Subject: 1 kW servo motor for our feed axes

Hello,

We supply feed axes to a large maker of packaging machines, which reopens our price every year. We need an AC servo motor for them, 30,000 a year. It is a middle-priced product: we would rather pay for tools once than for minutes on every motor.

Ratings: 1.0 kW, three-phase 200 V, 4.77 N m at 2,000 rpm, 14.3 N m peak, 3,000 rpm at most. Position feedback is 20 bits per turn, without a brake. Our drive gives 6 A continuously and 20 A briefly, and supplies the feedback with 5 V over an RS-485 line. It also handles overload and stopping.

It must fit our gearboxes. The flange is 130 mm square and 12 mm thick, to suit our four M8 bolts on a 145 mm circle, driven from the motor's side. The pilot is 110 h7, 6 mm high. The shaft is plain, 22 h6, with its tip 55 mm before the flange face and 50 mm usable up to a shoulder, on which our clamping hub seats. Our cables end in MIL-DTL-5015 size 20 plugs, four-pin for power and 17-pin for feedback, up to 40 mm across. They plug in from above.

There is 160 mm behind the flange face and, not counting our plugs, 120 mm above the shaft's axis; elsewhere, stay within the flange's square. One fitter holds the motor up while bolting it, so 6.5 kg is the limit.

The shaft carries 490 N radially at the middle of its end and 196 N axially, either way. At those loads and 2,000 rpm the bearings should last 20,000 hours. Gearbox oil reaches the shaft, and the machines are hosed down: IP65 with plugs fitted.

An electric-motor works will build it. Its pressure-cast aluminium is sound only in walls up to 7 mm thick, and it makes no interference fits above 0.1 mm on the diameter.

Regards,
Purchasing, feed axes

---

**What the ratings ask of the space**

1,000 W at 2,000 rpm (209 rad/s) is 4.77 N m, and the peak is three times that. The 130 mm square limits the barrel to 130 mm across. With a wall of about 4.5 mm, that leaves a 120 mm stator core.

The radial load sits 30 mm before the flange face, and the bearings' centres lie 12.5 and 94 mm behind it. The front one therefore carries 490 × 124 / 81.5 = 746 N and the rear one 256 N.

**Main choices**

| Question | Chosen | Rejected, and why |
|---|---|---|
| Winding | 12 teeth with a coil each, 10 poles | Distributed winding: end turns of about 25 mm a side against 8.5 take the 140 mm body to about 173; 160 is allowed |
| Body | Barrel and flange in one casting | Extruded barrel with a front shield: one more joint to seal, and more play between bearing and stator |
| Frame metal | Aluminium, about 1.1 kg | Iron: the same shape adds about 1.9 kg and takes the motor to 7.6 kg |
| Front bearing | 6205 | 6005, same bore, about 11 kN: some 11,000 h |
| Encoder | Disc on the motor's own shaft | Packaged encoder with bearings and coupling: takes up length and adds two bearings |

**Torque from a 40 mm stack**

The rotor is 63 mm across its glass wrap in a 64.5 mm bore, a gap of 0.75 mm. Rated torque needs a shear of 4.77 / (2π × 0.0315² × 0.04) = 19 kPa at the rotor's surface, and the peak 57 kPa. I estimate 15.1 N m at 17 A, where the teeth saturate. A stack a tenth shorter would give about 13.6 N m at that current, and so eat into the drive's 20 A.

Each phase has four coils of 50 turns. The estimated back voltage is 193 V at 3,000 rpm, cold. Two more turns a tooth would pass the drive's 200 V.

Teeth are wound singly, before they are joined. Finished coils lie only 1 to 2 mm apart, so no winding needle could pass between them in a one-piece stator. The wire is 1.12 mm. A phase holds 24 m of it, about 0.43 Ω cold, and the winding loses about 40 W hot at 4.8 A. Epoxy potting leads that heat into the core.

**Holding a steel core in a hot aluminium frame**

The core is shrunk in with 0.07 mm on the diameter. Its outside is held to 0.03 mm either way and the frame's bore to H7, 0 to 0.035 mm over size. The fit therefore lies between 0.005 and 0.1 mm, the most the works makes; a nominal 0.1 mm would reach 0.13. The tightest fit stretches the frame by 0.1/120, at most 58 MPa. Aluminium outgrows steel by 0.00114 mm per kelvin here, so the grip is gone near 81 °C at nominal size, near 108 °C in the tightest motor and near 24 °C in the loosest.

The core is therefore also bonded with epoxy cured at 120 °C, which fills the gap that opens there. At peak torque the film sees only 14.3 / (0.06 × 0.0151) = 16 kPa. A dog-point screw in the top tooth's keyway sets the core's angle as it enters the hot frame.

**A frame with a 12 mm flange**

The flange is past the 7 mm limit for pressure casting, so the frame is gravity die-cast. Fins are 3 mm thick at the tip so that they fill. Four corner channels run the whole length for the M8 bolts and their key; a 13 mm head clears the barrel by about 1 mm. The seal boss ends 4 mm before the flange face, 1 mm behind the shoulder on which the hub seats.

**Shaft and bearings**

- **Steps:** 22 mm at the hub, 24 under the lip seal, 25 in the front bearing. At the circlip groove, 23.9 mm across, 490 N × 35 mm gives 13 MPa before the notch's effect. Even five times that, 65 MPa, is well below the 250 MPa or so that C45 bears in reversed bending.
- **Front bearing:** it locates the shaft. Its outer ring stands up to 0.2 mm proud of its seat and is clamped by a keeper; its inner ring lies between a collar and a circlip. With 196 N thrust and 120 N preload, the equivalent load is 0.56 × 746 + 1.8 × 316 = 990 N. Against 14 kN that gives about 24,000 h at 2,000 rpm.
- **Rear bearing:** a 6203 floats axially under a wave washer. In a plain aluminium seat its play would grow by 0.03 mm over 80 K, so it runs in a steel sleeve. The sleeve is bored to 40.02 mm after pressing, because pressing closes the bore.

**Twenty bits without encoder bearings**

A glass disc with 2,048 lines, interpolated 512 times, gives 2²⁰ counts. Its hub slides on the shaft's stub until a gauge shows the 0.6 mm read gap, and a set screw locks it. The disc is centred on the turning shaft before its glue cures. This is handwork, and the price of leaving out the extra bearings.

**Connectors and leads**

The receptacles stand 49 mm apart, which leaves 9 mm between 40 mm plugs. The power receptacle sits on a hollow block that gives its 2 mm leads room to bend. Its top is 105.7 mm above the axis. Three phase leads pass through a window in the frame to a latching plug on the connection board, which joins the coils in star. The earth lead ends under its own screw.

The encoder receptacle sits on the rear cover, so its leads never enter the stator's chamber. They have a service loop, so the cover comes off before the plug is pulled.

**Keeping water and oil out**

A 24 × 38 × 7 lip seal faces the gearbox. Both spigots carry O-rings of 2 mm cord, squeezed to 1.5. Gaskets of 1 mm sheet are stopped at 0.8 by bare bosses, which also earth the parts above them.

**Pieces, materials and processes**

| Pieces | Material | Process and what it asks |
|---|---|---|
| Frame | A356 | Gravity die casting; draft, turned fits |
| Rear bracket, encoder cover, connector block | A380 | Pressure die casting; main walls of 3 to 5 mm |
| Shaft, bearing sleeve | C45 | Turning; the shaft is also knurled and ground |
| Stator and rotor sheets | M400-50A, 0.5 mm | Stamping; pegs lock each stack in the die |
| Tooth insulators, encoder carrier | PBT-GF30, V0 on the teeth | Injection moulding |
| Slot liners | PET film | Hot forming |
| Keeper, balance plates | DC01, brass | Stamping |
| Disc hub | 6061-T6 | Turning |
| Boards | FR4 | Etching |
| Gaskets | NBR sheet | Die cutting |

The stators take 28.8 million sheets a year, so no sheet may need handling. Bearings, seals, magnets, disc, optics, receptacles and screws are bought.

**Order of assembly and service**

1. Wind the teeth, weld them into a ring, pot it and fit the connection board. Shrink and bond the stator into the frame.
2. Fit the front bearing and keeper through the stator's bore: the 63.6 mm keeper passes 64.5.
3. Bring in the finished rotor from behind, then fit the circlip and oil seal from the front.
4. Fit the connector block and earth lug, plug in the phases from the open rear, and screw down the receptacle.
5. Close the rear with the bracket, then fit and set the encoder, then the cover.

The front bearing can be replaced with the stator in place.

**Check against the brief**

| Target | Verdict |
|---|---|
| 4.77 N m at 2,000 rpm, 6 A | To be tested; estimate 4.8 A. The temperature rise is open, and must be calculated before release |
| 14.3 N m peak, 20 A | To be tested; estimate 15.1 N m at 17 A |
| 3,000 rpm on 200 V | To be tested; estimate 193 V cold, a thin margin. The winding's drop under load comes on top and is still to be calculated; if the total passes 200 V, the coils need fewer turns |
| 20 bits per turn, 5 V, RS-485 | Met as resolution; accuracy and the link to the drive to be tested. Which protocol does your drive use? |
| Flange, pilot, shaft, plugs | Met as drawn: flange 130 mm square and 12 thick, 9 mm holes on 145; pilot 109.98 (h7 allows 109.965 to 110), 6 high; shaft 22, tip at 55, shoulder 50 behind it; 9 mm between plugs. Open for the hub's seat: see the weak spots |
| 160 mm behind, 120 mm above, elsewhere within the square | Met: 140 and 105.7; nothing passes 65 mm to the sides or below |
| 6.5 kg | Met by estimate: about 5.7 kg, though over my own budget of 5.2 |
| 490 N and 196 N, 20,000 h | Met by calculation for rolling fatigue: about 24,000 h at the front, the harder-worked bearing. Not shown for the grease, whose life must be worked out from the bearings' temperature |
| IP65, gearbox oil | To be tested |
| Pressure-cast walls up to 7 mm | Met in the walls: a room centred under the encoder's receptacle would leave the cover's turret up to 7.2 mm as cast, on the side toward the bracket. The room lies 0.5 mm further that way, which leaves 7.2 − 0.5 = 6.7 mm. Missed in the solid screw bosses, which are thicker: their holes must be cored in the die. How deep such slender cores can reach has to be worked out, and the bosses' soundness is to be tested. The model below has neither these cores nor the stations named under the weak spots; the cores hold up its release |
| Interference up to 0.1 mm | Not shown yet for the core: 0.07 + 0.03 = 0.1 mm at its tightest has nothing to spare, and the 0.03 mm is unproven. The other metal fits are 0.08 mm at most, at nominal size. The bearing sleeve's reaches 0.08 + 0.0125 = 0.0925 mm at its tightest. The rotor's, on the shaft's knurl, leaves 0.1 − 0.08 = 0.02 mm for the tolerances of shaft, sheets and balance plates, which are still to be set. Missed by the oil seal: its rubber rim is 0.2 mm over its bore, as such seals need. Can the works press it in? |
| Middle price, 30,000 a year | Not costed; tools, stations and minutes per motor are to be worked out for that number |

**Weak spots**

- Above 81 °C at nominal size, and from 24 °C in the loosest motor, the core depends on its bond alone. Whether a ring of twelve welded teeth keeps its outside within 0.03 mm either way must be measured on the first cores. If it doesn't, the ring must be ground outside.
- Thrust, play, cold and setting error together could close nearly all of the 0.6 mm read gap. Their tolerances must be added up before release, and the gap widened if too little is left. What is left must also be measured on the first motors.
- The shaft's shoulder has a flat only 0.5 mm wide, so the customer's hub may have only a small edge break in its bore. How large is it? At 0.5 mm it would miss the flat, and the shoulder and seal must grow.
- Boring the sleeve in its bracket and centring the disc cost time on every motor. You would rather pay for tools, so both must move to automatic stations, whose cost is to be worked out.

design.py (build123d, millimetres) builds the pieces and their assembly, and ends with product, the parts list, where each made piece names the folder of its shop programs. Its other words: bodies: what moves as one, the first standing still; joins: how the copies of a body hold; joints: a tree, each at 0 in the pose drawn; flexible: thin and springy; cables: drawn only; order: each copy with the way it comes from, and how far; show: about six seconds of the product at work; stands: false if it is held, hung or bolted down; mounted: what a wall, door or bench holds; set: formed after fitting; in_place: wound, tied or threaded where it sits; yearly: how many are made in a year; spec: the ratings, loads, sizes and flows of such a product; drives: what moves each axis; tools: tool points with their payload; tolerances: datums, sizes and fits that matter, by piece. Part 1 of 2:

FILE: design.py
"""AC servo motor: 1.0 kW, 200 V, 2,000 rpm, 130 mm flange, oil seal, 20-bit optical encoder, no brake.

The motor's own axes: Z runs along the shaft from the mounting face to the rear, Y is up. A size named ..._Z is a depth behind that face.
"""

from functools import cache
from math import cos, hypot, radians, sin, tan

from build123d import *


# Mounting face, flange 145: pilot 110 h7, four holes for M8; face and pilot are turned bright after painting
FLANGE, FLANGE_T, ACROSS_CORNERS = 130, 12, 165
PILOT_D, PILOT_H = 109.98, 6
BOLT_CIRCLE, BOLT_HOLE = 145, 9
RECESS_D, RECESS_RIM_Z, RECESS_HUB_Z = 102, -1, -2
BOSS_FOOT_D, BOSS_TOP_D, BOSS_Z = 51, 45, -4  # boss, ribs and seal stay 1 behind the shaft's shoulder, on which a hub seats
FACE_RIB_W, FACE_RIB_H, RECESS_BLEND = 6.5, 1.8, 0.8
EDGE_BREAK = 0.4  # on the mounting face's rim and holes, and inside the pilot ring

# Frame
FRAME_END_Z, BARREL_D = 93, 130
CHANNEL = 43  # from the middle planes to the four bolt channels
# Grooves in each side, from and to above the axis: two fins over the panel and four under it, 3 thick at the tip so that they fill
SIDE_GROOVES = [(28.2, 32.6), (22.4, 25.2), (16.6, 19.4), (-16.8, -19.6), (-22.6, -25.8), (-28.8, -32.2), (-35.2, -39.9)]
FIN_ROOT_R = 1
TOP_GROOVE = (27, 32)  # the underside has the same pair
DRAFT, CORE_DRAFT, COVER_DRAFT, FIN_DRAFT, SHORT_DRAFT = 0.6, 2, 1.5, 2, 3  # degrees
CORNER_DRAFT, RECESS_DRAFT = 2, 5  # of the flange's cut corners, and inside the pilot ring
FRAME_STOCK, STOCK = 1, 0.5  # on the machined faces of gravity and pressure die castings
WALL_Z = 3.5  # inside of the front wall
FRONT_HUB_D, INNER_RIB_W, INNER_RIB_Z = 65, 3, 12
SEAT_D, SEAT_L, SEAT_PLAY = 121, 7, 0.02  # centres the rear bracket's spigot, H7/h7
TIE_X, TIE_Y, TIE_DEPTH = 36.8, 58, 9.5  # four M4 in the thick bars
PAD_Y, POWER_Z = 67.5, 70.5
WINDOW_W, WINDOW_L, WINDOW_Z = 22, 15, 78  # for the power leads and their plug

# Bearings and seals
SEAL_BORE, SEAL_D, SEAL_W, SEAL_Z = 24, 38, 7, BOSS_Z  # ISO 6194 lip seal 24 x 38 x 7
SEAL_STOP_D, RELIEF_D, RELIEF = 35, 46, 0.7
FRONT_BORE, FRONT_D, FRONT_W, FRONT_RING_D, FRONT_Z = 25, 52, 15, 33.6, 5  # 6205
REAR_BORE, REAR_D, REAR_W, REAR_RING_D, REAR_Z = 17, 40, 12, 24.4, 88  # 6203
KEEPER_Z, KEEPER_T, KEEPER_D, KEEPER_BORE, KEEPER_CIRCLE, KEEPER_SCREW_L = FRONT_Z + FRONT_W, 2, 63.6, 46, 58.6, 8
HUB_FACE_Z = KEEPER_Z - 0.2  # the ring, 14.88 to 15 wide, stands proud of its seat, so that the keeper clamps it
SLEEVE_D, SLEEVE_TIGHT, REAR_PLAY = 44, 0.08, 0.02  # the rear ring floats in a steel sleeve, whose bore is sized last, after pressing in
CLIP_GROOVE_D, CLIP_GROOVE_W, CLIP_T, CLIP_PLAY = 23.9, 1.3, 1.2, 0.03  # DIN 471, 25 x 1.2
CLIP_GROOVE_Z = FRONT_Z - CLIP_T - CLIP_PLAY  # the loaded flank; the groove's spare width lies under the inner ring's corner
WAVE_D, WAVE_BORE, WAVE_T, WAVE_GAP, WAVE_BITE = 39, 30, 0.5, 2, 0.2  # three waves: 960 MPa at 120 N
CORD, O_GROOVE_W, O_GROOVE_DEPTH, O_LAND = 2, 2.7, 1.5, 1.8
LEAD_IN, SPIGOT_PLAY = 0.5, 0.08

# Shaft: the end is 22 h6
SHAFT_D, SHAFT_OUT, SHAFT_END_L = 22, 55, 50
CENTRE_D, CENTRE_CONE_D, CENTRE_DEPTH = 3.15, 4.5, 6
JOURNAL_Z, JOURNAL_TIGHT = 2, 0.01
COLLAR_D, ROTOR_SEAT_D, WAIST_D = 31, 28, 22
STUB_D, STUB_END_Z, STUB_CENTRE_D, STUB_FLAT_Y, STUB_FLAT_L = 8, 118, 3.2, 3.5, 9

# Stator: twelve stacks, interlocked in the die, laser-welded into a ring, wound, potted, and shrunk and bonded into the heated frame
TEETH, SHEET, LAYERS, CORE_Z = 12, 0.5, 80, 25
STACK = SHEET * LAYERS
STATOR_D, STATOR_BORE = 120, 64.5
# The fit alone grips up to 81 C at nominal size. A film of epoxy, cured at 120 C, fills the gap that opens there: it keeps the grip and the heat's path on the hot motor.
SHRINK_FIT = 0.07  # on the diameter, with the welded core held to 0.03 either way and the frame's bore to H7; at the tightest 0.1, and 45 MPa in the cold frame
INTERLOCK_D, INTERLOCK_H, INTERLOCK_TIGHT = 2, 0.25, 0.02  # half-sheared pegs, each pressed into the pit of the next sheet
STATOR_INTERLOCKS = [(40, 0), (56, 8), (56, -8)]
WELD_GROOVE_W, WELD_GROOVE_DEPTH, KEYWAY_W, KEYWAY_DEPTH = 2.8, 1.5, 3, 2
LOCK_Y, LOCK_Z, LOCK_L, LOCK_DOG_D, LOCK_DOG_L = 66.5, 60, 8, 2.5, 2  # ISO 4028 M4: its dog clocks the core by the top tooth's keyway
TOOTH_W, SHOE_W, SHOE_X, YOKE_X, SLOT_R = 9, 13, 34, 52, 0.5
TONGUE_AT, TONGUE_R, TONGUE_PLAY = 56.2, 1.2, 0.05
LINER_T, LINER_SHOE_Y, LINER_YOKE_Y = 0.25, 8.4, 13
SKIRT_T, SKIRT_L, SADDLE_T, SADDLE_R, CHEEK_T, CHEEK_H = 0.8, 3, 1.5, 1.4, 1.5, 9.5
POST_X, POST_D, POST_H, PIN_D, PIN_HOLE, PIN_HEAD_D, PIN_HEAD_H = 53, 3.6, 11.5, 2, 2.5, 3.6, 0.8
COIL_THIN, COIL_THICK, WIRE_D, TAIL_X, TAIL_Y, TAIL_HOLE = 3.3, 7, 1.12, 42, 4.7, 1.4
POTTING_D, POTTING_BORE, POTTING_OVER = 109, 69.4, 9
FIRST_TOOTH = 105  # degrees in the stator's own axes, where the phase header lies on Y, between two teeth
STATOR_TURN = -45  # degrees from the top to the phase header
BOARD_T, RING_D, RING_BORE, RING_Z = 1.6, 114, 68, CORE_Z + STACK + POST_H
PHASE_PITCH, PHASE_PIN_Y, PHASE_PIN, PHASE_HOLE = 6.2, 48.5, 1.2, 1.8
PHASE_HEADER = (19.5, 8, 5.5)  # wide, deep, high
PHASE_PLUG = (17, 6, 7)
PHASE_EXIT = 7  # of the leads, above the board

# Rotor: ten poles
POLES, FLAT_R, NIB_H, KNURL_TIGHT = 10, 27.7, 0.8, 0.08
ROTOR_INTERLOCK_R, ROTOR_INTERLOCK_COUNT = 21, 5
MAGNET_W, MAGNET_T, MAGNET_L, MAGNET_PLAY, WRAP_T = 16, 3.5, STACK - 1, 0.2, 0.3
PLATE_D, PLATE_T = 50, 2  # the plates end below the magnets, and inside the keeper's screws

# Rear bracket, from the frame's end
BRACKET_D, BRACKET_RIM_T, BRACKET_H, BRACKET_WALL = 125, 4, 7, 4.5
SPIGOT_L, SPIGOT_BORE, JOINT_FACE_D = 6.5, 111, 105
LUG_D, REAR_HUB_D, PASSAGE_D, WASHER_STOP_D = 8.6, 54, 20, 28
COVER_SEAT_D, COVER_SPIGOT_L, COVER_CIRCLE, COVER_SCREW_L = 76, 6, 94, 12
COVER_Z = FRAME_END_Z + BRACKET_H
ENCODER_Z = COVER_Z + COVER_SPIGOT_L

COVER_D, COVER_L, COVER_WALL, COVER_LUG_T = 83, 40, 3, 5
TURRET_Y, TURRET_Z, TURRET_NECK, TURRET_ROOM, TURRET_BOSS_D = 62.2, 19.5, 35, (29, 27), 8
TURRET_SHIFT = 0.5  # of the turret's room toward the bracket, which keeps the wall there within 6.7 as cast

# Receptacles, MIL-DTL-5015 shell size 20: thread 1 1/4-18 UNEF, flange 38 square, holes 29.4 apart
SHELL_FLANGE, SHELL_FLANGE_T, SHELL_HOLES, SHELL_H = 38, 3, 29.4, 19
SHELL_THREAD_D, SHELL_PITCH, SHELL_NOSE_D, SHELL_NOSE_L, SHELL_BORE = 31.75, 1.41, 30, 9, 25.4
SHELL_BACK_D, SHELL_BACK_L, CUP_L = 24, 5, 3
POWER_PINS = [(4.2, 4.2), (4.2, -4.2), (-4.2, -4.2), (-4.2, 4.2)]  # A, B, C: phases U, V, W; D: earth
# Seventeen contacts, one in the middle and the rest on two circles
SIGNAL_PINS = [(0, 0), *[(4.3 * cos(radians(72 * k + 90)), 4.3 * sin(radians(72 * k + 90))) for k in range(5)],
               *[(8.8 * cos(radians(360 * k / 11 + 90)), 8.8 * sin(radians(360 * k / 11 + 90))) for k in range(11)]]
BLOCK, BLOCK_H, BLOCK_WALL, BLOCK_R, BLOCK_CROWN, BLOCK_BOSS_D = 38, 14.6, 3, 2.5, 0.3, 9.4
FOOT_D, FOOT_HOLE = 5.2, 5.5  # four bare bosses pass through each gasket, stop its squeeze and earth what lies on it
FOOT_SEAT_D, FOOT_SUNK = 5.3, 1  # counterbores in the pad locate the block's feet
GASKET_T, GASKET_GAP, GASKET_BORE = 1, 0.8, 30  # squeezed by a fifth
LUG_T, LUG_REACH, LUG_BARREL, LUG_AXIS = 0.8, 9, 3.6, 1.9  # earth lug
EARTH_X, EARTH_Y, EARTH_Z = -7.5, PAD_Y - 0.5, 63  # its M4 screw, on the floor of a keyhole that keeps the lug from turning
KEYHOLE_D, KEYHOLE_W = 8.5, 4
POWER_LEAD, POWER_BEND, SIGNAL_LEAD, SIGNAL_BEND = 2, 6.5, 1.2, 4  # diameters and bend radii
HEADER_BACK, PLUG_STOP, HEADER_TAIL = 1.5, 1.5, 3.4  # behind the signal header's pins, under a plug in its socket, and the solder tails

# Screw holes, and the depth of their threads
M3_CLEAR, M4_CLEAR = 3.4, 4.5
BLOCK_THREAD, KEEPER_THREAD, COVER_THREAD, CARRIER_THREAD, TURRET_THREAD = 6.5, 7.5, 8.5, 8, 7.5
M3_LOCK, M4_LOCK = (6, 3.2, 0.4), (8, 4.3, 0.5)  # DIN 6798 A: outside, bore, thickness

# Encoder, from the bracket's seat
CARRIER_D, CARRIER_WALL, CARRIER_SCREWS, CARRIER_BOSS_D, CARRIER_GAP = 58, 2, 50, 7, 30
CARRIER_PILOT_L, HUB_RUN = 3.5, 0.3  # the hub runs this close in the carrier's bore, as a gap seal against the motor's dust
CLOCK_Y, CLOCK_D, CLOCK_L = 22, 3, 1.5  # a peg under the carrier clocks it in the bracket
PEG_R, PEG_ANGLE, PEG_D, PEG_L, PEG_POST_D = 26, 55, 2, 3.5, 3.6  # two pegs beside the sensor take the board one way only, before the lamp pins meet their socket
LAMP_H, LAMP_T, LAMP_IN, LAMP_OUT, LAMP_SPAN = 6, 1, 11, 25, 80
LAMP_SCREW_R, LAMP_SCREW_ANGLE, LAMP_HOLE, LAMP_BOSS_D, LAMP_PILOT = 20.5, 26, 2.4, 5, 1.75
LAMP_PIN_Y, LAMP_PITCH, LAMP_PIN, LAMP_PIN_HOLE, LAMP_PIN_L, LAMP_TAIL, LAMP_SOCKET_H = -22.5, 2.54, 0.64, 1, 11.5, 3, 3.5
CAN_D, CAN_RIM_D, CAN_H, LENS_D, LENS_H, CAN_LEAD, CAN_HOLE = 4.7, 5.4, 4.6, 4, 1, 0.45, 0.8  # TO-46 can with a collimating lens
DISC_D, DISC_BORE, DISC_T, DISC_H, TRACK_R = 36, 12, 1, 13.5, 15
DISC_PLAY = 0.2  # room to centre the tracks within 0.005 on the turning shaft, before the glue is cured
READ_GAP, SENSOR_W, SENSOR_H = 0.6, 5, 1.7  # the gap is wider than the end play of the front bearing and its circlip together
HUB_D, HUB_SUNK, HUB_SCREW_H, HUB_SCREW_L, HUB_FLANGE_D, HUB_FLANGE_T = 16, 3, 6.5, 4, 20, 1.5
SIGNAL_PITCH, SIGNAL_PIN_Y, SIGNAL_PIN, SIGNAL_HOLE = 2, DISC_D / 2 + 3, 0.5, 0.75  # JST PH, five poles; its tails lie outside the disc
SIGNAL_HEADER = (11.9, 7.6, 4.8)
SIGNAL_PLUG, SIGNAL_GRIP = (10.4, 6.85, 3.6), (11.8, 1.5, 4.5)
CARRIER_BORE, CARRIER_H = HUB_D + 2 * HUB_RUN, DISC_H + DISC_T + READ_GAP + SENSOR_H
DISC_Z, MAIN_Z = ENCODER_Z + DISC_H, ENCODER_Z + CARRIER_H

LOW = (Align.CENTER, Align.CENTER, Align.MIN)
HIGH = (Align.CENTER, Align.CENTER, Align.MAX)


def slope(length, degrees):
    return length * tan(radians(degrees))


def polar(radius, degrees):
    return radius * cos(radians(degrees)), radius * sin(radians(degrees))


def corners(x, y):
    return [(x, y), (-x, y), (-x, -y), (x, -y)]


SHELL_CORNERS = corners(SHELL_HOLES / 2, SHELL_HOLES / 2)


def diagonals(circle):
    return [polar(circle / 2, 45 + 90 * k) for k in range(4)]


def half_section(*points):
    """A profile of (radius, z) to revolve about Z."""
    with BuildSketch(Plane.XZ) as profile:
        Polygon(*points, align=None)
    return profile.sketch


def upright(y, z, x=0):
    """A level plane at that height and depth, facing up."""
    return Plane((x, y, z), x_dir=(1, 0, 0), z_dir=(0, 1, 0))


def boss_room(width, length, boss, shift=0):
    """The room inside a receptacle's four screw bosses."""
    with BuildSketch() as room:
        with Locations((0, shift)):
            Rectangle(width, length)
        with Locations(*SHELL_CORNERS):
            Circle(boss / 2, mode=Mode.SUBTRACT)
        fillet(room.vertices(), 2)
    return room.sketch


def stop_boss(height):
    """It stands on a gasket's face, round a screw."""
    with BuildPart() as boss:
        Cone(FOOT_D / 2, FOOT_D / 2 - slope(height, SHORT_DRAFT), height, align=LOW)
    return boss.part


# ---------------------------------------------------------------- frame

def side_groove(near, far, way):
    """A cooling groove along the side that faces way * X, from the panel down to the barrel."""
    length = FRAME_END_Z
    with BuildPart() as groove:
        with BuildSketch(Plane((way * FLANGE / 2, (near + far) / 2, FLANGE_T + length / 2), x_dir=(0, 1, 0), z_dir=(-way, 0, 0))):
            Rectangle(abs(far - near), length)
        extrude(amount=16, taper=FIN_DRAFT)
        Cone(BARREL_D / 2, BARREL_D / 2 - slope(2 * length, DRAFT), 2 * length, align=LOW, mode=Mode.SUBTRACT)
        fillet(groove.faces().filter_by(GeomType.CONE).edges().sort_by(SortBy.LENGTH)[-2:], FIN_ROOT_R)
    return groove.part


def roof_groove(turn, side, z):
    """The section of a groove beside a thick bar on top or underneath; it widens toward the rear."""
    grow, barrel = slope(z - FLANGE_T, DRAFT), BARREL_D / 2 - slope(z, DRAFT)
    near, far = TOP_GROOVE
    with BuildSketch(Plane.XY.offset(z).rotated((0, 0, turn))) as section:
        with Locations((FLANGE / 2 + 2, side * (near + far) / 2)):
            Rectangle(20, far - near + 2 * grow, align=(Align.MAX, Align.CENTER))
        Circle(barrel, mode=Mode.SUBTRACT)
        fillet(section.vertices().sort_by(Axis.X)[:2], 1.2)
    return section.sketch


def channel_section(turn, z):
    """A corner channel for a mounting bolt and its key."""
    wall, barrel = CHANNEL - slope(z - FLANGE_T, DRAFT), BARREL_D / 2 - slope(z, DRAFT)
    with BuildSketch(Plane.XY.offset(z).rotated((0, 0, turn))) as section:
        with Locations((wall, wall)):
            Rectangle(30, 30, align=Align.MIN)
        Circle(barrel, mode=Mode.SUBTRACT)
        fillet(section.vertices().sort_by_distance((0, 0, 0))[:2], 1.5)
    return section.sketch


@cache
def frame_room():
    """What the die's long core forms: the room for the stator round the front bearing's hub."""
    end, bore = FRAME_END_Z + FRAME_STOCK, STATOR_D / 2 - FRAME_STOCK
    hub, seat = FRONT_HUB_D / 2, FRONT_D / 2 - FRAME_STOCK
    with BuildPart() as room:
        revolve(half_section(
            (0, FRONT_Z + FRAME_STOCK), (seat - slope(FRONT_W, SHORT_DRAFT), FRONT_Z + FRAME_STOCK), (seat, HUB_FACE_Z + FRAME_STOCK), (hub, HUB_FACE_Z + FRAME_STOCK),
            (hub + slope(HUB_FACE_Z - WALL_Z, SHORT_DRAFT), WALL_Z), (bore - slope(end - WALL_Z, CORE_DRAFT), WALL_Z), (bore, end), (0, end)), Axis.Z)
        fillet(room.edges().filter_by(GeomType.CIRCLE).filter_by_position(Axis.Z, WALL_Z - 0.1, WALL_Z + 0.1), 2)
        fillet(room.edges().filter_by(GeomType.CIRCLE).filter_by_position(Axis.Z, FRONT_Z, FRONT_Z + 2), 1.5)
        with BuildSketch(Plane.XY.offset(INNER_RIB_Z)):
            with PolarLocations((FRONT_HUB_D + STATOR_D) / 4 - 1, 4):
                Rectangle((STATOR_D - FRONT_HUB_D) / 2 + 2, INNER_RIB_W)
        extrude(amount=WALL_Z - INNER_RIB_Z - 1, taper=-SHORT_DRAFT, mode=Mode.SUBTRACT)
    return room.part


@cache
def frame_window():
    """The opening through which the phase plug reaches the connection board."""
    with BuildPart() as window:
        with BuildSketch(upright(PAD_Y + FRAME_STOCK, WINDOW_Z)):
            RectangleRounded(WINDOW_W, WINDOW_L, 3)
        extrude(amount=-13, taper=SHORT_DRAFT)
    return window.part


@cache
def cast_frame():
    """The frame as it leaves the die; the seal boss is still solid, and feeds the bearing hub."""
    end, pilot, recess = FRAME_END_Z + FRAME_STOCK, PILOT_D / 2 + FRAME_STOCK, RECESS_D / 2
    front = -PILOT_H - FRAME_STOCK
    with BuildPart() as frame:
        with BuildSketch(Plane.XY.offset(-FRAME_STOCK)):
            Rectangle(FLANGE, FLANGE)
        extrude(amount=end + FRAME_STOCK, taper=DRAFT)
        with Locations((0, 0, -FRAME_STOCK)):
            Cone(ACROSS_CORNERS / 2, ACROSS_CORNERS / 2 - slope(end + FRAME_STOCK, CORNER_DRAFT), end + FRAME_STOCK, align=LOW, mode=Mode.INTERSECT)
        for turn in range(0, 360, 90):
            loft([channel_section(turn, z) for z in (FLANGE_T, end + 1)], ruled=True, mode=Mode.SUBTRACT)
        for turn, side in ((90, 1), (90, -1), (270, 1), (270, -1)):
            loft([roof_groove(turn, side, z) for z in (FLANGE_T, end + 1)], ruled=True, mode=Mode.SUBTRACT)
        add([side_groove(*groove, way) for groove in SIDE_GROOVES for way in (1, -1)], mode=Mode.SUBTRACT)
        # Pad for the connector block
        with BuildSketch(upright(PAD_Y + FRAME_STOCK, POWER_Z)):
            RectangleRounded(BLOCK - 0.5, BLOCK - 0.5, 4)
        extrude(amount=-5, taper=-SHORT_DRAFT)
        # Pilot ring, conical floor and seal boss
        floor_rim = recess - slope(PILOT_H + RECESS_RIM_Z, RECESS_DRAFT)
        with BuildSketch(Plane.XZ) as face:
            Polygon((0, 0), (0, BOSS_Z), (BOSS_TOP_D / 2, BOSS_Z), (BOSS_TOP_D / 2 + 1, RECESS_HUB_Z - 1), (BOSS_FOOT_D / 2, RECESS_HUB_Z), (floor_rim, RECESS_RIM_Z),
                    (recess, front), (pilot, front), (pilot + slope(PILOT_H, SHORT_DRAFT), -FRAME_STOCK), (pilot, 0), align=None)
            fillet([v for v in face.vertices() if BOSS_TOP_D / 2 - 0.1 < v.X < floor_rim + 0.1], RECESS_BLEND)
        revolve(axis=Axis.Z)
        # Four ribs on the diagonals
        for turn in range(45, 360, 90):
            ends = [(BOSS_TOP_D / 2 + 0.3, RECESS_HUB_Z), (recess + 1, RECESS_RIM_Z)]
            for radius, z in ends:
                with BuildSketch(Plane((*polar(radius, turn), z), x_dir=(*polar(1, turn + 90), 0), z_dir=(*polar(1, turn), 0))):
                    Polygon(*[(way * (FACE_RIB_W / 2 + out), rise) for way, out, rise in ((-1, 0, -FACE_RIB_H), (1, 0, -FACE_RIB_H), (1, 1.2, 1), (-1, 1.2, 1))], align=None)
            loft(ruled=True)
        add([frame_room(), frame_window()], mode=Mode.SUBTRACT)
    return frame.part


RECESS_EDGE_R = RECESS_D / 2 - slope(FRAME_STOCK, RECESS_DRAFT)
FRAME_RECESS_CUT = [(RECESS_EDGE_R + EDGE_BREAK, -PILOT_H), (RECESS_EDGE_R - EDGE_BREAK, 2 * EDGE_BREAK - PILOT_H)]
FRAME_FRONT_CUT = [(PILOT_D / 2 - LEAD_IN, -PILOT_H), (PILOT_D / 2, LEAD_IN - PILOT_H), (PILOT_D / 2, 0)]
FRAME_SEAL_CUT = [(SEAL_D / 2 + LEAD_IN, BOSS_Z), (SEAL_D / 2, BOSS_Z + LEAD_IN), (SEAL_D / 2, SEAL_Z + SEAL_W), (SEAL_STOP_D / 2, SEAL_Z + SEAL_W), (SEAL_STOP_D / 2, FRONT_Z - RELIEF)]
FRAME_HUB_CUT = [(FRONT_D / 2 + LEAD_IN, HUB_FACE_Z), (FRONT_D / 2, HUB_FACE_Z - LEAD_IN), (FRONT_D / 2, FRONT_Z), (RELIEF_D / 2, FRONT_Z), (RELIEF_D / 2, FRONT_Z - RELIEF)]
FRAME_BORE_CUT = [(SEAT_D / 2 + 0.6, FRAME_END_Z), (SEAT_D / 2, FRAME_END_Z - 1), (SEAT_D / 2, FRAME_END_Z - SEAT_L), (STATOR_D / 2, FRAME_END_Z - SEAT_L - 1), (STATOR_D / 2, CORE_Z)]


def make_frame():
    far = ACROSS_CORNERS / 2 + 1
    with BuildPart() as frame:
        add(cast_frame())
        # Mounting face and pilot
        revolve(half_section(*FRAME_RECESS_CUT[::-1], *FRAME_FRONT_CUT, (far, 0), (far, -10), (RECESS_D / 2 - 1, -10)), Axis.Z, mode=Mode.SUBTRACT)
        # Seal seat, bearing seat, stator bore, bracket seat and rear face
        revolve(half_section(
            (0, BOSS_Z), *FRAME_SEAL_CUT, *FRAME_HUB_CUT[::-1], (FRONT_HUB_D / 2 + 1, HUB_FACE_Z), (FRONT_HUB_D / 2 + 1, CORE_Z), *FRAME_BORE_CUT[::-1],
            (far, FRAME_END_Z), (far, FRAME_END_Z + 2), (0, FRAME_END_Z + 2)), Axis.Z, mode=Mode.SUBTRACT)
        with Locations(upright(PAD_Y, POWER_Z)):
            Box(BLOCK + 2, BLOCK + 2, 2, align=LOW, mode=Mode.SUBTRACT)
            with Locations(*SHELL_CORNERS):
                Cylinder(3 / 2, BLOCK_THREAD, align=HIGH, mode=Mode.SUBTRACT)
                Cylinder(FOOT_SEAT_D / 2, FOOT_SUNK, align=HIGH, mode=Mode.SUBTRACT)
        with BuildSketch(upright(EARTH_Y, EARTH_Z, EARTH_X)):
            Circle(KEYHOLE_D / 2)
            SlotCenterPoint((0, -LUG_REACH / 2), (0, -LUG_REACH), KEYHOLE_W)
        extrude(amount=PAD_Y - EARTH_Y, mode=Mode.SUBTRACT)
        with Locations(upright(PAD_Y, EARTH_Z, EARTH_X), upright(PAD_Y, LOCK_Z)):
            Cylinder(4 / 2, 10, align=HIGH, mode=Mode.SUBTRACT)
        with Locations(*diagonals(BOLT_CIRCLE)):
            Cylinder(BOLT_HOLE / 2, FLANGE_T, align=LOW, mode=Mode.SUBTRACT)
        with Locations(*[(x, y, FRAME_END_Z) for x, y in corners(TIE_X, TIE_Y)]):
            Cylinder(4 / 2, TIE_DEPTH, align=HIGH, mode=Mode.SUBTRACT)
        with Locations(*[(x, y, HUB_FACE_Z) for x, y in diagonals(KEEPER_CIRCLE)]):
            Cylinder(3 / 2, KEEPER_THREAD, align=HIGH, mode=Mode.SUBTRACT)
        # Broken edges of the mounting face
        mounting_face = frame.faces().filter_by(Plane.XY).sort_by_distance((FLANGE / 2, 0, 0))[0]
        hole_mouths = mounting_face.edges().filter_by(GeomType.CIRCLE).sort_by(SortBy.RADIUS)[:4]
        chamfer([*mounting_face.outer_wire().edges(), *hole_mouths], EDGE_BREAK)
    return frame.part


# ---------------------------------------------------------------- rear bracket, cover, block

BRACKET_TOP = BRACKET_H + COVER_SPIGOT_L
BRACKET_FLOOR = REAR_Z + REAR_W + WAVE_GAP - FRAME_END_Z


@cache
def cast_bracket():
    """The rear bracket as it leaves the die; a skin still closes the middle."""
    spigot, nose, hub, seat = SEAT_D / 2 + STOCK, COVER_SEAT_D / 2 + STOCK, REAR_HUB_D / 2, SLEEVE_D / 2 - STOCK
    front, inner, top = -SPIGOT_L - STOCK, BRACKET_H - BRACKET_WALL, BRACKET_TOP + STOCK
    with BuildPart() as bracket:
        revolve(half_section(
            (0, BRACKET_FLOOR - STOCK), (seat - 0.8, BRACKET_FLOOR - STOCK), (seat, front), (hub, front), (hub + 0.8, BRACKET_FLOOR - 1), (hub + 1.8, BRACKET_FLOOR),
            (nose - BRACKET_WALL - 1.5, BRACKET_FLOOR), (nose - BRACKET_WALL - 0.5, BRACKET_FLOOR - 1), (nose - BRACKET_WALL, inner + 1), (nose - BRACKET_WALL + 1, inner),
            (JOINT_FACE_D / 2, inner), (SPIGOT_BORE / 2 - 0.5, 0), (SPIGOT_BORE / 2, front), (spigot, front), (spigot + 0.3, -STOCK), (BRACKET_D / 2, -STOCK),
            (BRACKET_D / 2 - 0.3, BRACKET_RIM_T), (SPIGOT_BORE / 2 + 2, BRACKET_RIM_T), (JOINT_FACE_D / 2, BRACKET_H + STOCK),
            (nose + 0.3, BRACKET_H + STOCK), (nose, top), (0, top)), Axis.Z)
        # Lugs for the tie screws
        with BuildSketch(Plane.XY.offset(-STOCK)):
            for x, y in corners(TIE_X, TIE_Y):
                inward = (SEAT_D / 2 + 1) / hypot(x, y)
                SlotCenterPoint((x * (1 + inward) / 2, y * (1 + inward) / 2), (x, y), LUG_D)
            Circle(SEAT_D / 2, mode=Mode.SUBTRACT)
        extrude(amount=BRACKET_RIM_T + STOCK, taper=SHORT_DRAFT)
        # Ribs, and bosses under the cover's and the carrier's screws
        for outside, root in ((SPIGOT_BORE + 2, inner + 1), (COVER_SEAT_D - BRACKET_WALL, BRACKET_FLOOR + 1)):
            with BuildSketch(Plane.XY.offset(-3)):
                with PolarLocations((REAR_HUB_D - 2 + outside) / 4, 4, 45):
                    Rectangle((outside - REAR_HUB_D + 2) / 2, INNER_RIB_W)
            extrude(amount=root + 3, taper=-SHORT_DRAFT)
        with Locations(*[(x, y, inner + 1) for x, y in diagonals(COVER_CIRCLE)]):
            Cone(LUG_D / 2, LUG_D / 2 + 0.5, inner + 6, align=HIGH)
        with Locations(*[(way * (CARRIER_SCREWS / 2 + 0.5), 0, BRACKET_FLOOR + 1) for way in (1, -1)]):
            Cone(3.6, 4.1, 9, align=HIGH)
    return bracket.part


def spigot_cut(diameter, play, tip, way):
    """A spigot from its tip: lead-in, land and O-ring groove, as (radius, z)."""
    r, near, far = (diameter - play) / 2, tip + way * O_LAND, tip + way * (O_LAND + O_GROOVE_W)
    floor = diameter / 2 - O_GROOVE_DEPTH
    return [(r - LEAD_IN, tip), (r, tip + way * LEAD_IN), (r, near), (floor, near), (floor, far), (r, far)]


BRACKET_BORE_CUT = [(SLEEVE_D / 2 + LEAD_IN, -SPIGOT_L), (SLEEVE_D / 2, LEAD_IN - SPIGOT_L), (SLEEVE_D / 2, BRACKET_FLOOR), (WASHER_STOP_D / 2, BRACKET_FLOOR),
                    (WASHER_STOP_D / 2, BRACKET_FLOOR + STOCK), (PASSAGE_D / 2, BRACKET_FLOOR + STOCK), (PASSAGE_D / 2, BRACKET_TOP)]


def make_bracket():
    far = hypot(TIE_X, TIE_Y) + LUG_D
    with BuildPart() as bracket:
        add(cast_bracket())
        # Spigot, joint face, sleeve's seat and shaft passage
        revolve(half_section((0, -10), (0, BRACKET_TOP), *BRACKET_BORE_CUT[::-1], *spigot_cut(SEAT_D, SEAT_PLAY, -SPIGOT_L, 1), ((SEAT_D - SEAT_PLAY) / 2, 0), (far, 0), (far, -10)), Axis.Z, mode=Mode.SUBTRACT)
        # Encoder seat, and the cover's spigot and joint face
        revolve(half_section((0, BRACKET_TOP), *spigot_cut(COVER_SEAT_D, SPIGOT_PLAY, BRACKET_TOP, -1), ((COVER_SEAT_D - SPIGOT_PLAY) / 2, BRACKET_H), (far, BRACKET_H), (far, 20), (0, 20)), Axis.Z, mode=Mode.SUBTRACT)
        with Locations(*corners(TIE_X, TIE_Y)):
            Cylinder(M4_CLEAR / 2, BRACKET_RIM_T, align=LOW, mode=Mode.SUBTRACT)
        with Locations(*[(x, y, BRACKET_H) for x, y in diagonals(COVER_CIRCLE)]):
            Cylinder(4 / 2, COVER_THREAD, align=HIGH, mode=Mode.SUBTRACT)
        with Locations(*[(way * CARRIER_SCREWS / 2, 0, BRACKET_TOP) for way in (1, -1)]):
            Cylinder(3 / 2, CARRIER_THREAD, align=HIGH, mode=Mode.SUBTRACT)
        with Locations((0, CLOCK_Y, BRACKET_TOP)):
            Cylinder(CLOCK_D / 2, CLOCK_L + 0.5, align=HIGH, mode=Mode.SUBTRACT)
    return bracket.part


SLEEVE_L, SLEEVE_R, SLEEVE_BORE_R = SPIGOT_L + BRACKET_FLOOR, (SLEEVE_D + SLEEVE_TIGHT) / 2, (REAR_D + REAR_PLAY) / 2


def make_sleeve():
    """The chamfer inside its nose lets the boring tool run out short of the bracket's floor."""
    with BuildPart() as sleeve:
        revolve(half_section((SLEEVE_BORE_R + LEAD_IN, 0), (SLEEVE_R, 0), (SLEEVE_R, SLEEVE_L - LEAD_IN), (SLEEVE_R - LEAD_IN, SLEEVE_L),
                             (SLEEVE_BORE_R + LEAD_IN, SLEEVE_L), (SLEEVE_BORE_R, SLEEVE_L - LEAD_IN), (SLEEVE_BORE_R, LEAD_IN)), Axis.Z)
    return sleeve.part


@cache
def cover_room():
    mouth, depth = COVER_SEAT_D / 2 - STOCK, COVER_L - COVER_WALL + STOCK
    with BuildPart() as room:
        with Locations((0, 0, -STOCK)):
            Cone(mouth, mouth - slope(depth, 2), depth, align=LOW)
        fillet(room.edges().sort_by(Axis.Z)[-1], 2)
    return room.part


@cache
def turret_room():
    with BuildPart() as room:
        extrude(upright(TURRET_Y, TURRET_Z) * boss_room(*TURRET_ROOM, TURRET_BOSS_D, TURRET_SHIFT), amount=-32, taper=2)
    return room.part


@cache
def cast_cover():
    """The encoder cover as it leaves the die."""
    with BuildPart() as cover:
        with Locations((0, 0, -STOCK)):
            Cone(COVER_D / 2, COVER_D / 2 - slope(COVER_L, COVER_DRAFT), COVER_L + STOCK, align=LOW)
        fillet(cover.edges().sort_by(Axis.Z)[-1], 4)
        with BuildSketch(Plane.XY.offset(-STOCK)):
            side = [(TURRET_NECK / 2, 20), (TURRET_NECK / 2, TURRET_Y - 13), (BLOCK / 2 + 1, TURRET_Y - 10), (BLOCK / 2 + 1, TURRET_Y + 1.6)]
            Polygon(*side, *[(-x, y) for x, y in side[::-1]], align=None)
        extrude(amount=TURRET_Z + BLOCK / 2 + STOCK, taper=COVER_DRAFT)
        with Locations(upright(TURRET_Y, TURRET_Z)):
            Box(BLOCK + 4, BLOCK + 4, 3, align=LOW, mode=Mode.SUBTRACT)
            with Locations(*SHELL_CORNERS):
                add(stop_boss(GASKET_GAP))
        with BuildSketch(Plane.XY.offset(-STOCK)):
            with PolarLocations(COVER_CIRCLE / 2 - 4, 4, 45):
                SlotCenterToCenter(8, LUG_D + 1)
        extrude(amount=COVER_LUG_T + STOCK, taper=SHORT_DRAFT)
        add([cover_room(), turret_room()], mode=Mode.SUBTRACT)
    return cover.part


COVER_BORE_CUT = [(COVER_SEAT_D / 2 + 0.6, 0), (COVER_SEAT_D / 2, 1), (COVER_SEAT_D / 2, COVER_SPIGOT_L + STOCK)]


def make_cover():
    with BuildPart() as cover:
        add(cast_cover())
        revolve(half_section((0, -1), (70, -1), (70, 0), *COVER_BORE_CUT, (0, COVER_BORE_CUT[-1][1])), Axis.Z, mode=Mode.SUBTRACT)
        with Locations(upright(TURRET_Y + GASKET_GAP, TURRET_Z)):
            with Locations(*SHELL_CORNERS):
                Cylinder(3 / 2, TURRET_THREAD, align=HIGH, mode=Mode.SUBTRACT)
        with Locations(*diagonals(COVER_CIRCLE)):
            Cylinder(M4_CLEAR / 2, COVER_LUG_T, align=LOW, mode=Mode.SUBTRACT)
    return cover.part


def block_opening():
    return boss_room(BLOCK - 2 * BLOCK_WALL, BLOCK - 2 * BLOCK_WALL, BLOCK_BOSS_D)


@cache
def block_room():
    with BuildPart() as room:
        extrude(block_opening(), amount=BLOCK_H, taper=2.5)
    return room.part


@cache
def cast_block():
    half = BLOCK / 2 + 0.3
    with BuildPart() as block:
        with BuildSketch() as outline:
            Polygon((half, half), (0, half + BLOCK_CROWN), (-half, half), (-half, -half), (0, -half - BLOCK_CROWN), (half, -half), align=None)
            fillet([v for v in outline.vertices() if abs(v.X) > 1], BLOCK_R)
        extrude(amount=BLOCK_H, taper=1.2)
        add(block_room(), mode=Mode.SUBTRACT)
        with Locations(*SHELL_CORNERS):
            add(stop_boss(GASKET_GAP + FOOT_SUNK), rotation=(180, 0, 0))
        with Locations(*[(x, y, BLOCK_H) for x, y in SHELL_CORNERS]):
            add(stop_boss(GASKET_GAP))
    return block.part


def make_block():
    with BuildPart() as block:
        add(cast_block())
        with Locations(*SHELL_CORNERS):
            Cylinder(M3_CLEAR / 2, 3 * BLOCK_H, mode=Mode.SUBTRACT)
    return block.part


def make_block_gasket():
    with BuildPart() as gasket:
        with BuildSketch():
            RectangleRounded(BLOCK, BLOCK, 4)
            add(block_opening(), mode=Mode.SUBTRACT)
            with Locations(*SHELL_CORNERS):
                Circle(FOOT_HOLE / 2, mode=Mode.SUBTRACT)
        extrude(amount=GASKET_T)
    return gasket.part


def make_gasket():
    with BuildPart() as gasket:
        with BuildSketch():
            RectangleRounded(BLOCK, BLOCK, 4)
            Circle(GASKET_BORE / 2, mode=Mode.SUBTRACT)
            with Locations(*SHELL_CORNERS):
                Circle(FOOT_HOLE / 2, mode=Mode.SUBTRACT)
        extrude(amount=GASKET_T)
    return gasket.part


# ---------------------------------------------------------------- shaft and rotor

PLATE_Z = CORE_Z - PLATE_T
SEAT_END_Z = CORE_Z + STACK + PLATE_T + 1.5
REAR_END_Z = REAR_Z + REAR_W + 0.5
# Diameter, where it starts and ends, and its lead-in
SHAFT_FRONT = [(SHAFT_D, -SHAFT_OUT, SHAFT_END_L - SHAFT_OUT, 0.7), (SEAL_BORE, SHAFT_END_L - SHAFT_OUT, JOURNAL_Z, 0.5),
               (FRONT_BORE + JOURNAL_TIGHT, JOURNAL_Z, KEEPER_Z, 0.3), (COLLAR_D, KEEPER_Z, PLATE_Z, 0.3)]
SHAFT_REAR = [(STUB_D - 0.02, STUB_END_Z, REAR_END_Z, 0.5), (REAR_BORE + JOURNAL_TIGHT, REAR_END_Z, REAR_Z, 0.5),
              (WAIST_D, REAR_Z, SEAT_END_Z, 0.3), (ROTOR_SEAT_D, SEAT_END_Z, PLATE_Z, 1)]


def stepped(steps):
    """The outline of a stepped shaft from its end inward, as (radius, z)."""
    points = []
    for diameter, start, end, lead in steps:
        points += [(diameter / 2 - lead, start), (diameter / 2, start + (lead if end > start else -lead)), (diameter / 2, end)]
    return points


def make_shaft():
    cone = (CENTRE_CONE_D - CENTRE_D) / 2 / tan(radians(30))
    with BuildPart() as shaft:
        revolve(half_section(
            (0, CENTRE_DEPTH - SHAFT_OUT), (CENTRE_D / 2, CENTRE_DEPTH - SHAFT_OUT - 0.9), (CENTRE_D / 2, cone - SHAFT_OUT), (CENTRE_CONE_D / 2, -SHAFT_OUT),
            *stepped(SHAFT_FRONT), *stepped(SHAFT_REAR)[::-1], (STUB_CENTRE_D / 2, STUB_END_Z), (0, STUB_END_Z - STUB_CENTRE_D / 2 / tan(radians(30)))), Axis.Z)
        with BuildSketch(Plane.XY.offset(CLIP_GROOVE_Z)):
            Circle(COLLAR_D / 2)
            Circle(CLIP_GROOVE_D / 2, mode=Mode.SUBTRACT)
        extrude(amount=CLIP_GROOVE_W, mode=Mode.SUBTRACT)
        # Flat for the disc hub's set screw
        with Locations((0, STUB_FLAT_Y, STUB_END_Z)):
            Box(STUB_D, STUB_D, STUB_FLAT_L, align=(Align.CENTER, Align.MIN, Align.MAX), mode=Mode.SUBTRACT)
    return shaft.part


def rotor_outline():
    """Ten flats for the magnets, with a nib between each two."""
    half, points = (MAGNET_W + MAGNET_PLAY) / 2, []
    for pole in range(POLES):
        for x, y in ((FLAT_R + NIB_H, -half), (FLAT_R, -half), (FLAT_R, half), (FLAT_R + NIB_H, half)):
            points.append(tuple(Vector(x, y).rotate(Axis.Z, 360 * pole / POLES))[:2])
    return points


ROTOR_INTERLOCKS = [polar(ROTOR_INTERLOCK_R, 360 * k / ROTOR_INTERLOCK_COUNT) for k in range(ROTOR_INTERLOCK_COUNT)]


def make_lamination(outline, interlocks, last):
    """A sheet with pits below and pegs above; the last of a stack is pierced there, which parts it from the next stack."""
    with BuildPart() as lamination:
        extrude(outline, amount=SHEET, dir=(0, 0, 1))
        with Locations(*interlocks):
            Cylinder(INTERLOCK_D / 2, SHEET if last else INTERLOCK_H, align=LOW, mode=Mode.SUBTRACT)
        if not last:
            with Locations(*[(x, y, SHEET) for x, y in interlocks]):
                Cylinder((INTERLOCK_D + INTERLOCK_TIGHT) / 2, INTERLOCK_H, align=LOW)
    return lamination.part


def rotor_section():
    with BuildSketch() as section:
        Polygon(*rotor_outline(), align=None)
        Circle((ROTOR_SEAT_D - KNURL_TIGHT) / 2, mode=Mode.SUBTRACT)
    return section.sketch


def make_rotor_lamination():
    return make_lamination(rotor_section(), ROTOR_INTERLOCKS, last=False)


def make_rotor_end_lamination():
    return make_lamination(rotor_section(), ROTOR_INTERLOCKS, last=True)


def make_ring(outside, bore, length):
    with BuildPart() as ring:
        with BuildSketch():
            Circle(outside / 2)
            Circle(bore / 2, mode=Mode.SUBTRACT)
        extrude(amount=length)
    return ring.part


def make_balance_plate():
    return make_ring(PLATE_D, ROTOR_SEAT_D - KNURL_TIGHT, PLATE_T)


def make_magnet():
    with BuildPart() as magnet:
        with BuildSketch():
            Circle(FLAT_R + MAGNET_T)
            with Locations((FLAT_R, 0)):
                Rectangle(MAGNET_T + 1, MAGNET_W, align=(Align.MIN, Align.CENTER), mode=Mode.INTERSECT)
        extrude(amount=MAGNET_L)
    return magnet.part


def make_wrap():
    return make_ring(2 * (FLAT_R + MAGNET_T + WRAP_T), 2 * (FLAT_R + MAGNET_T), MAGNET_L)


# ---------------------------------------------------------------- stator

def segment_section():
    """One tooth along X with its twelfth of the yoke; a tongue at one end of the yoke lies in the next one's groove."""
    half, reach = 180 / TEETH, STATOR_D / 2 + 2
    with BuildSketch() as segment:
        side = [(STATOR_BORE / 2 - 2, SHOE_W / 2), (SHOE_X, SHOE_W / 2), (SHOE_X, TOOTH_W / 2), (YOKE_X, TOOTH_W / 2), (YOKE_X, slope(YOKE_X, half)), (reach, slope(reach, half))]
        Polygon(*[(x, -y) for x, y in side], *side[::-1], align=None)
        fillet([v for v in segment.vertices() if abs(abs(v.Y) - TOOTH_W / 2) < 0.01], SLOT_R)
        Circle((STATOR_D + SHRINK_FIT) / 2, mode=Mode.INTERSECT)
        Circle(STATOR_BORE / 2, mode=Mode.SUBTRACT)
        with Locations(polar(TONGUE_AT, half)):
            Circle(TONGUE_R - TONGUE_PLAY)
        with Locations(polar(TONGUE_AT, -half)):
            Circle(TONGUE_R, mode=Mode.SUBTRACT)
        with PolarLocations(STATOR_D / 2, 2, -half, 4 * half):
            Rectangle(2 * WELD_GROOVE_DEPTH, WELD_GROOVE_W, mode=Mode.SUBTRACT)
        with Locations((STATOR_D / 2, 0)):
            Rectangle(2 * KEYWAY_DEPTH, KEYWAY_W, mode=Mode.SUBTRACT)
    return segment.sketch


def make_stator_lamination():
    return make_lamination(segment_section(), STATOR_INTERLOCKS, last=False)


def make_stator_end_lamination():
    return make_lamination(segment_section(), STATOR_INTERLOCKS, last=True)


def slot_lining(depth, inner_radius, outer_radius, start=0):
    """A wall that follows the slot beside the tooth: along the shoe, the tooth and the yoke."""
    with BuildSketch() as lining:
        for inset, radius, mode in ((start, outer_radius, Mode.ADD), (start + depth, inner_radius, Mode.SUBTRACT)):
            with Locations(((SHOE_X + YOKE_X) / 2, TOOTH_W / 2 + inset)):
                RectangleRounded(YOKE_X - SHOE_X - 2 * inset, 20, radius, align=(Align.CENTER, Align.MIN), mode=mode)
        middle = (SHOE_X + YOKE_X) / 2
        Polygon((SHOE_X - 1, 0), (YOKE_X + 1, 0), (YOKE_X + 1, LINER_YOKE_Y), (middle, LINER_YOKE_Y), (middle, LINER_SHOE_Y), (SHOE_X - 1, LINER_SHOE_Y), align=None, mode=Mode.INTERSECT)
    return lining.sketch


def make_liner():
    with BuildPart() as liner:
        extrude(slot_lining(LINER_T, SLOT_R - LINER_T, SLOT_R), amount=STACK / 2, both=True)
    return liner.part


COIL_FROM, COIL_TO, COIL_Y = SHOE_X + LINER_T + SKIRT_T, YOKE_X - LINER_T - SKIRT_T, TOOTH_W / 2 + LINER_T + SKIRT_T


def make_front_insulator():
    """A saddle over the tooth's end between two cheeks; its skirts reach down into the slots."""
    with BuildPart() as insulator:
        with BuildSketch(Plane.YZ.offset(COIL_FROM - 0.5)) as saddle:
            Rectangle(2 * COIL_Y, SADDLE_T, align=(Align.CENTER, Align.MIN))
            fillet(saddle.vertices().group_by(Axis.Y)[-1], SADDLE_R)
        extrude(amount=COIL_TO - COIL_FROM + 1)
        with BuildSketch():
            with Locations((COIL_FROM - CHEEK_T / 2, 0)):
                Rectangle(CHEEK_T, 2 * LINER_SHOE_Y)
            with Locations((COIL_TO + CHEEK_T / 2, 0)):
                Rectangle(CHEEK_T, 2 * LINER_YOKE_Y)
        extrude(amount=CHEEK_H, taper=1)
        skirt = slot_lining(SKIRT_T, 0.01, SLOT_R - LINER_T, LINER_T)
        extrude(skirt, amount=SKIRT_L, dir=(0, 0, -1))
        extrude(skirt.mirror(Plane.XZ), amount=SKIRT_L, dir=(0, 0, -1))
    return insulator.part


def make_rear_insulator(staked=True):
    """The front insulator with a post and a pin for the connection board."""
    with BuildPart() as insulator:
        add(make_front_insulator())
        with Locations((POST_X, 0)):
            Cone(POST_D / 2, POST_D / 2 - slope(POST_H, 1), POST_H, align=LOW)
            Cylinder(PIN_D / 2, POST_H + BOARD_T + (0 if staked else PIN_HEAD_H * (PIN_HEAD_D / PIN_D) ** 2), align=LOW)
        if staked:
            with Locations((POST_X, 0, POST_H + BOARD_T)):
                Cylinder(PIN_HEAD_D / 2, PIN_HEAD_H, align=LOW)
    return insulator.part


def make_coil():
    """Thicker toward the yoke, with its two ends rising to the connection board."""
    width, length = 2 * COIL_Y, STACK + 2 * SADDLE_T
    with BuildPart() as coil:
        for x, build in ((COIL_FROM, COIL_THIN), (COIL_TO, COIL_THICK)):
            with BuildSketch(Plane.YZ.offset(x)):
                RectangleRounded(width + 2 * build, length + 2 * build, SADDLE_R + build)
        loft(ruled=True)
        with BuildSketch(Plane.YZ):
            RectangleRounded(width, length, SADDLE_R)
        extrude(amount=YOKE_X, mode=Mode.SUBTRACT)
        with Locations((TAIL_X, TAIL_Y, length / 2 + 1), (TAIL_X, -TAIL_Y, length / 2 + 1)):
            Cylinder(WIRE_D / 2, POST_H + BOARD_T - SADDLE_T, align=LOW)
    return coil.part


def make_potting():
    """Resin that fills the slots and encases the coil ends: the winding's heat passes through it into the core."""
    front, rear, flip = Pos(0, 0, -STACK / 2), Pos(0, 0, STACK / 2), Rot(180, 0, 0)
    liner = make_liner()
    tooth = [front * extrude(segment_section(), amount=STACK, dir=(0, 0, 1)), liner, flip * liner, front * flip * make_front_insulator(), rear * make_rear_insulator(), make_coil()]
    with BuildPart() as potting:
        Cylinder(POTTING_D / 2, STACK + 2 * POTTING_OVER)
        Cylinder(POTTING_BORE / 2, STACK + 2 * POTTING_OVER, mode=Mode.SUBTRACT)
        for piece in tooth:
            with PolarLocations(0, TEETH, FIRST_TOOTH):
                add(piece, mode=Mode.SUBTRACT)
    return potting.part


TOOTH_ANGLES = [FIRST_TOOTH + 360 * k / TEETH for k in range(TEETH)]
TAILS = [[tuple(Vector(TAIL_X, way * TAIL_Y).rotate(Axis.Z, angle))[:2] for way in (-1, 1)] for angle in TOOTH_ANGLES]
PHASE_PINS = [(k * PHASE_PITCH, PHASE_PIN_Y) for k in (-1, 0, 1)]


def make_connection_board():
    with BuildPart() as board:
        with BuildSketch():
            Circle(RING_D / 2)
            Circle(RING_BORE / 2, mode=Mode.SUBTRACT)
            with PolarLocations(POST_X, TEETH, FIRST_TOOTH):
                Circle(PIN_HOLE / 2, mode=Mode.SUBTRACT)
            with Locations(*[end for pair in TAILS for end in pair]):
                Circle(TAIL_HOLE / 2, mode=Mode.SUBTRACT)
            with Locations(*PHASE_PINS):
                Circle(PHASE_HOLE / 2, mode=Mode.SUBTRACT)
        extrude(amount=BOARD_T)
    return board.part

# ---------------------------------------------------------------- bearings and seals

def make_keeper():
    """It passes through the stator's bore, so that the front bearing goes in and comes out with the stator in place."""
    with BuildPart() as keeper:
        with BuildSketch():
            Circle(KEEPER_D / 2)
            Circle(KEEPER_BORE / 2, mode=Mode.SUBTRACT)
            with PolarLocations(KEEPER_CIRCLE / 2 + 3, 4, 45):
                SlotCenterToCenter(6, M3_CLEAR, mode=Mode.SUBTRACT)
        extrude(amount=KEEPER_T)
    return keeper.part


def ball_row(ring_d, outside, width):
    ball = (outside - ring_d) / 3
    with BuildPart() as row:
        with Locations((0, 0, width / 2)):
            Torus(ring_d / 2 + ball * 0.35, ball / 2)
    return row.part


def make_inner_ring(bore, ring_d, outside, width):
    with BuildPart() as ring:
        add(make_ring(ring_d, bore, width))
        add(ball_row(ring_d, outside, width), mode=Mode.SUBTRACT)
    return ring.part


def make_outer_ring(bore, ring_d, outside, width):
    """The outer ring with its balls and its two sunk seals."""
    race, sunk = (outside + ring_d) / 4 + 1.5, 0.3
    with BuildPart() as ring:
        revolve(half_section((ring_d / 2, sunk), (race, sunk), (race, 0), (outside / 2, 0), (outside / 2, width), (race, width), (race, width - sunk), (ring_d / 2, width - sunk)), Axis.Z)
        add(ball_row(ring_d, outside, width))
    return ring.part


def make_circlip():
    bore = CLIP_GROOVE_D / 2
    with BuildPart() as clip:
        with BuildSketch():
            with Locations((0, -0.6)):
                Circle(bore + 2.4)
            with Locations((2.9, bore + 1.9), (-2.9, bore + 1.9)):
                Circle(2.2)
                Circle(1, mode=Mode.SUBTRACT)
            Circle(bore, mode=Mode.SUBTRACT)
            Rectangle(1.8, CLIP_GROOVE_D, align=(Align.CENTER, Align.MIN), mode=Mode.SUBTRACT)
        extrude(amount=CLIP_T)
    return clip.part


def make_wave_washer():
    swing = (WAVE_GAP - WAVE_T) / 2 + WAVE_BITE
    rims = [Edge.make_spline([Vector(*polar(d / 2, a), swing * cos(radians(3 * a)) - WAVE_T / 2) for a in range(0, 360, 10)], periodic=True) for d in (WAVE_BORE, WAVE_D)]
    with BuildPart() as washer:
        extrude(Face.make_surface_from_curves(*rims), amount=WAVE_T, dir=(0, 0, 1))
    return washer.part


def make_oil_seal():
    """Its open side, with the garter spring and the lip's steep flank, lies on z = 0 and faces the driven machine's oil."""
    lip, rim, web = SEAL_BORE / 2, SEAL_D / 2 + 0.1, SEAL_W - 2
    with BuildPart() as seal:
        revolve(half_section(
            (lip + 1, SEAL_W), (lip + 1, web), (lip - 0.25, 2.4), (lip + 0.8, 1.4), (lip + 2.4, 1.4), (lip + 2.4, web), (rim - 1.8, web),
            (rim - 1.8, 0), (rim - 0.3, 0), (rim, 0.4), (rim, SEAL_W - 0.8), (rim - 0.4, SEAL_W)), Axis.Z)
        with Locations((0, 0, 2.6)):
            Torus(lip + 2.5, 0.8)
    return seal.part


def make_o_ring(seat):
    with BuildPart() as ring:
        Torus(seat / 2 - O_GROOVE_DEPTH + CORD / 2, CORD / 2)
    return ring.part


# ---------------------------------------------------------------- encoder

LAMP_SCREWS = [polar(LAMP_SCREW_R, 270 + way * LAMP_SCREW_ANGLE) for way in (1, -1)]
LAMP_PINS = [(way * LAMP_PITCH / 2, LAMP_PIN_Y) for way in (-1, 1)]
BOARD_SCREWS = [(way * CARRIER_SCREWS / 2, 0) for way in (1, -1)]
SIGNAL_HEADER_PINS = [(k * SIGNAL_PITCH, SIGNAL_PIN_Y) for k in range(-2, 3)]
LAMP_LEADS = [(way * LAMP_PITCH / 2, -TRACK_R) for way in (-1, 1)]
BOARD_PEGS = [polar(PEG_R, 270 + way * PEG_ANGLE) for way in (1, -1)]
HUB_L = HUB_SUNK + DISC_H + DISC_T


def make_hub():
    """It slides on the stub until a gauge gives the read gap, and is locked there by a set screw on the stub's flat."""
    flange, seat, bore = HUB_L - DISC_T, (DISC_BORE - DISC_PLAY) / 2, STUB_D / 2
    with BuildPart() as hub:
        revolve(half_section(
            (bore + 0.3, 0), (HUB_D / 2 - 0.3, 0), (HUB_D / 2, 0.3), (HUB_D / 2, flange - HUB_FLANGE_T), (HUB_FLANGE_D / 2, flange - HUB_FLANGE_T), (HUB_FLANGE_D / 2, flange),
            (seat, flange), (seat, HUB_L - 0.3), (seat - 0.3, HUB_L), (bore, HUB_L), (bore, 0.3)), Axis.Z)
        with Locations(upright(0, HUB_SUNK + HUB_SCREW_H)):
            Cylinder(3 / 2, HUB_D, align=LOW, mode=Mode.SUBTRACT)
    return hub.part


def make_carrier():
    """A floor with a pilot and a peg, a horseshoe wall, two pillars and two pegs for the main board, and two bosses for the lamp board."""
    rim, lean = CARRIER_D / 2, slope(CARRIER_H, 1)
    with BuildPart() as carrier:
        revolve(half_section(
            (CARRIER_BORE / 2 + 0.06, -CARRIER_PILOT_L), (PASSAGE_D / 2 - 0.4, -CARRIER_PILOT_L), (PASSAGE_D / 2 - 0.05, 0.35 - CARRIER_PILOT_L), (PASSAGE_D / 2 - 0.05, 0), (rim, 0),
            (rim - lean, CARRIER_H), (rim - CARRIER_WALL + 0.1, CARRIER_H), (rim - CARRIER_WALL - 0.1, CARRIER_WALL + 1), (rim - CARRIER_WALL - 1.1, CARRIER_WALL), (CARRIER_BORE / 2, CARRIER_WALL)), Axis.Z)
        with BuildSketch(Plane.XY.offset(CARRIER_WALL)):
            with Locations((0, rim - 4)):
                Rectangle(CARRIER_GAP, 12)
        extrude(amount=CARRIER_H, taper=-2, mode=Mode.SUBTRACT)
        with Locations(*BOARD_SCREWS):
            Cone(CARRIER_BOSS_D / 2 + lean, CARRIER_BOSS_D / 2, CARRIER_H, align=LOW)
            Cone(M3_CLEAR / 2 + lean, M3_CLEAR / 2, CARRIER_H, align=LOW, mode=Mode.SUBTRACT)
        with Locations(*BOARD_PEGS):
            Cone(PEG_POST_D / 2 + lean, PEG_POST_D / 2, CARRIER_H, align=LOW)
            Cylinder(PEG_D / 2 - 0.03, CARRIER_H + PEG_L, align=LOW)
        chamfer(carrier.edges().group_by(Axis.Z)[-1], 0.4)
        with Locations((0, CLOCK_Y)):
            Cylinder(CLOCK_D / 2 - 0.05, CLOCK_L, align=HIGH)
        chamfer(carrier.edges().filter_by_position(Axis.Z, -CLOCK_L - 0.01, -CLOCK_L + 0.01), 0.3)
        with Locations(*LAMP_SCREWS):
            Cone(LAMP_BOSS_D / 2 + 0.1, LAMP_BOSS_D / 2, LAMP_H, align=LOW)
            Cylinder(LAMP_PILOT / 2, LAMP_H, align=LOW, mode=Mode.SUBTRACT)
    return carrier.part


def make_lamp_board():
    with BuildPart() as board:
        with BuildSketch():
            Circle(LAMP_OUT)
            Circle(LAMP_IN, mode=Mode.SUBTRACT)
            Polygon((0, 0), polar(40, 270 - LAMP_SPAN / 2), polar(40, 270 + LAMP_SPAN / 2), align=None, mode=Mode.INTERSECT)
            for places, hole in ((LAMP_SCREWS, LAMP_HOLE), (LAMP_PINS, LAMP_PIN_HOLE), (LAMP_LEADS, CAN_HOLE)):
                with Locations(*places):
                    Circle(hole / 2, mode=Mode.SUBTRACT)
        extrude(amount=LAMP_T)
    return board.part


def make_encoder_board():
    with BuildPart() as board:
        with BuildSketch():
            Circle(CARRIER_D / 2)
            for places, hole in ((BOARD_SCREWS, 3.2), (BOARD_PEGS, PEG_D), (LAMP_PINS, LAMP_PIN_HOLE), (SIGNAL_HEADER_PINS, SIGNAL_HOLE)):
                with Locations(*places):
                    Circle(hole / 2, mode=Mode.SUBTRACT)
        extrude(amount=BOARD_T)
    return board.part
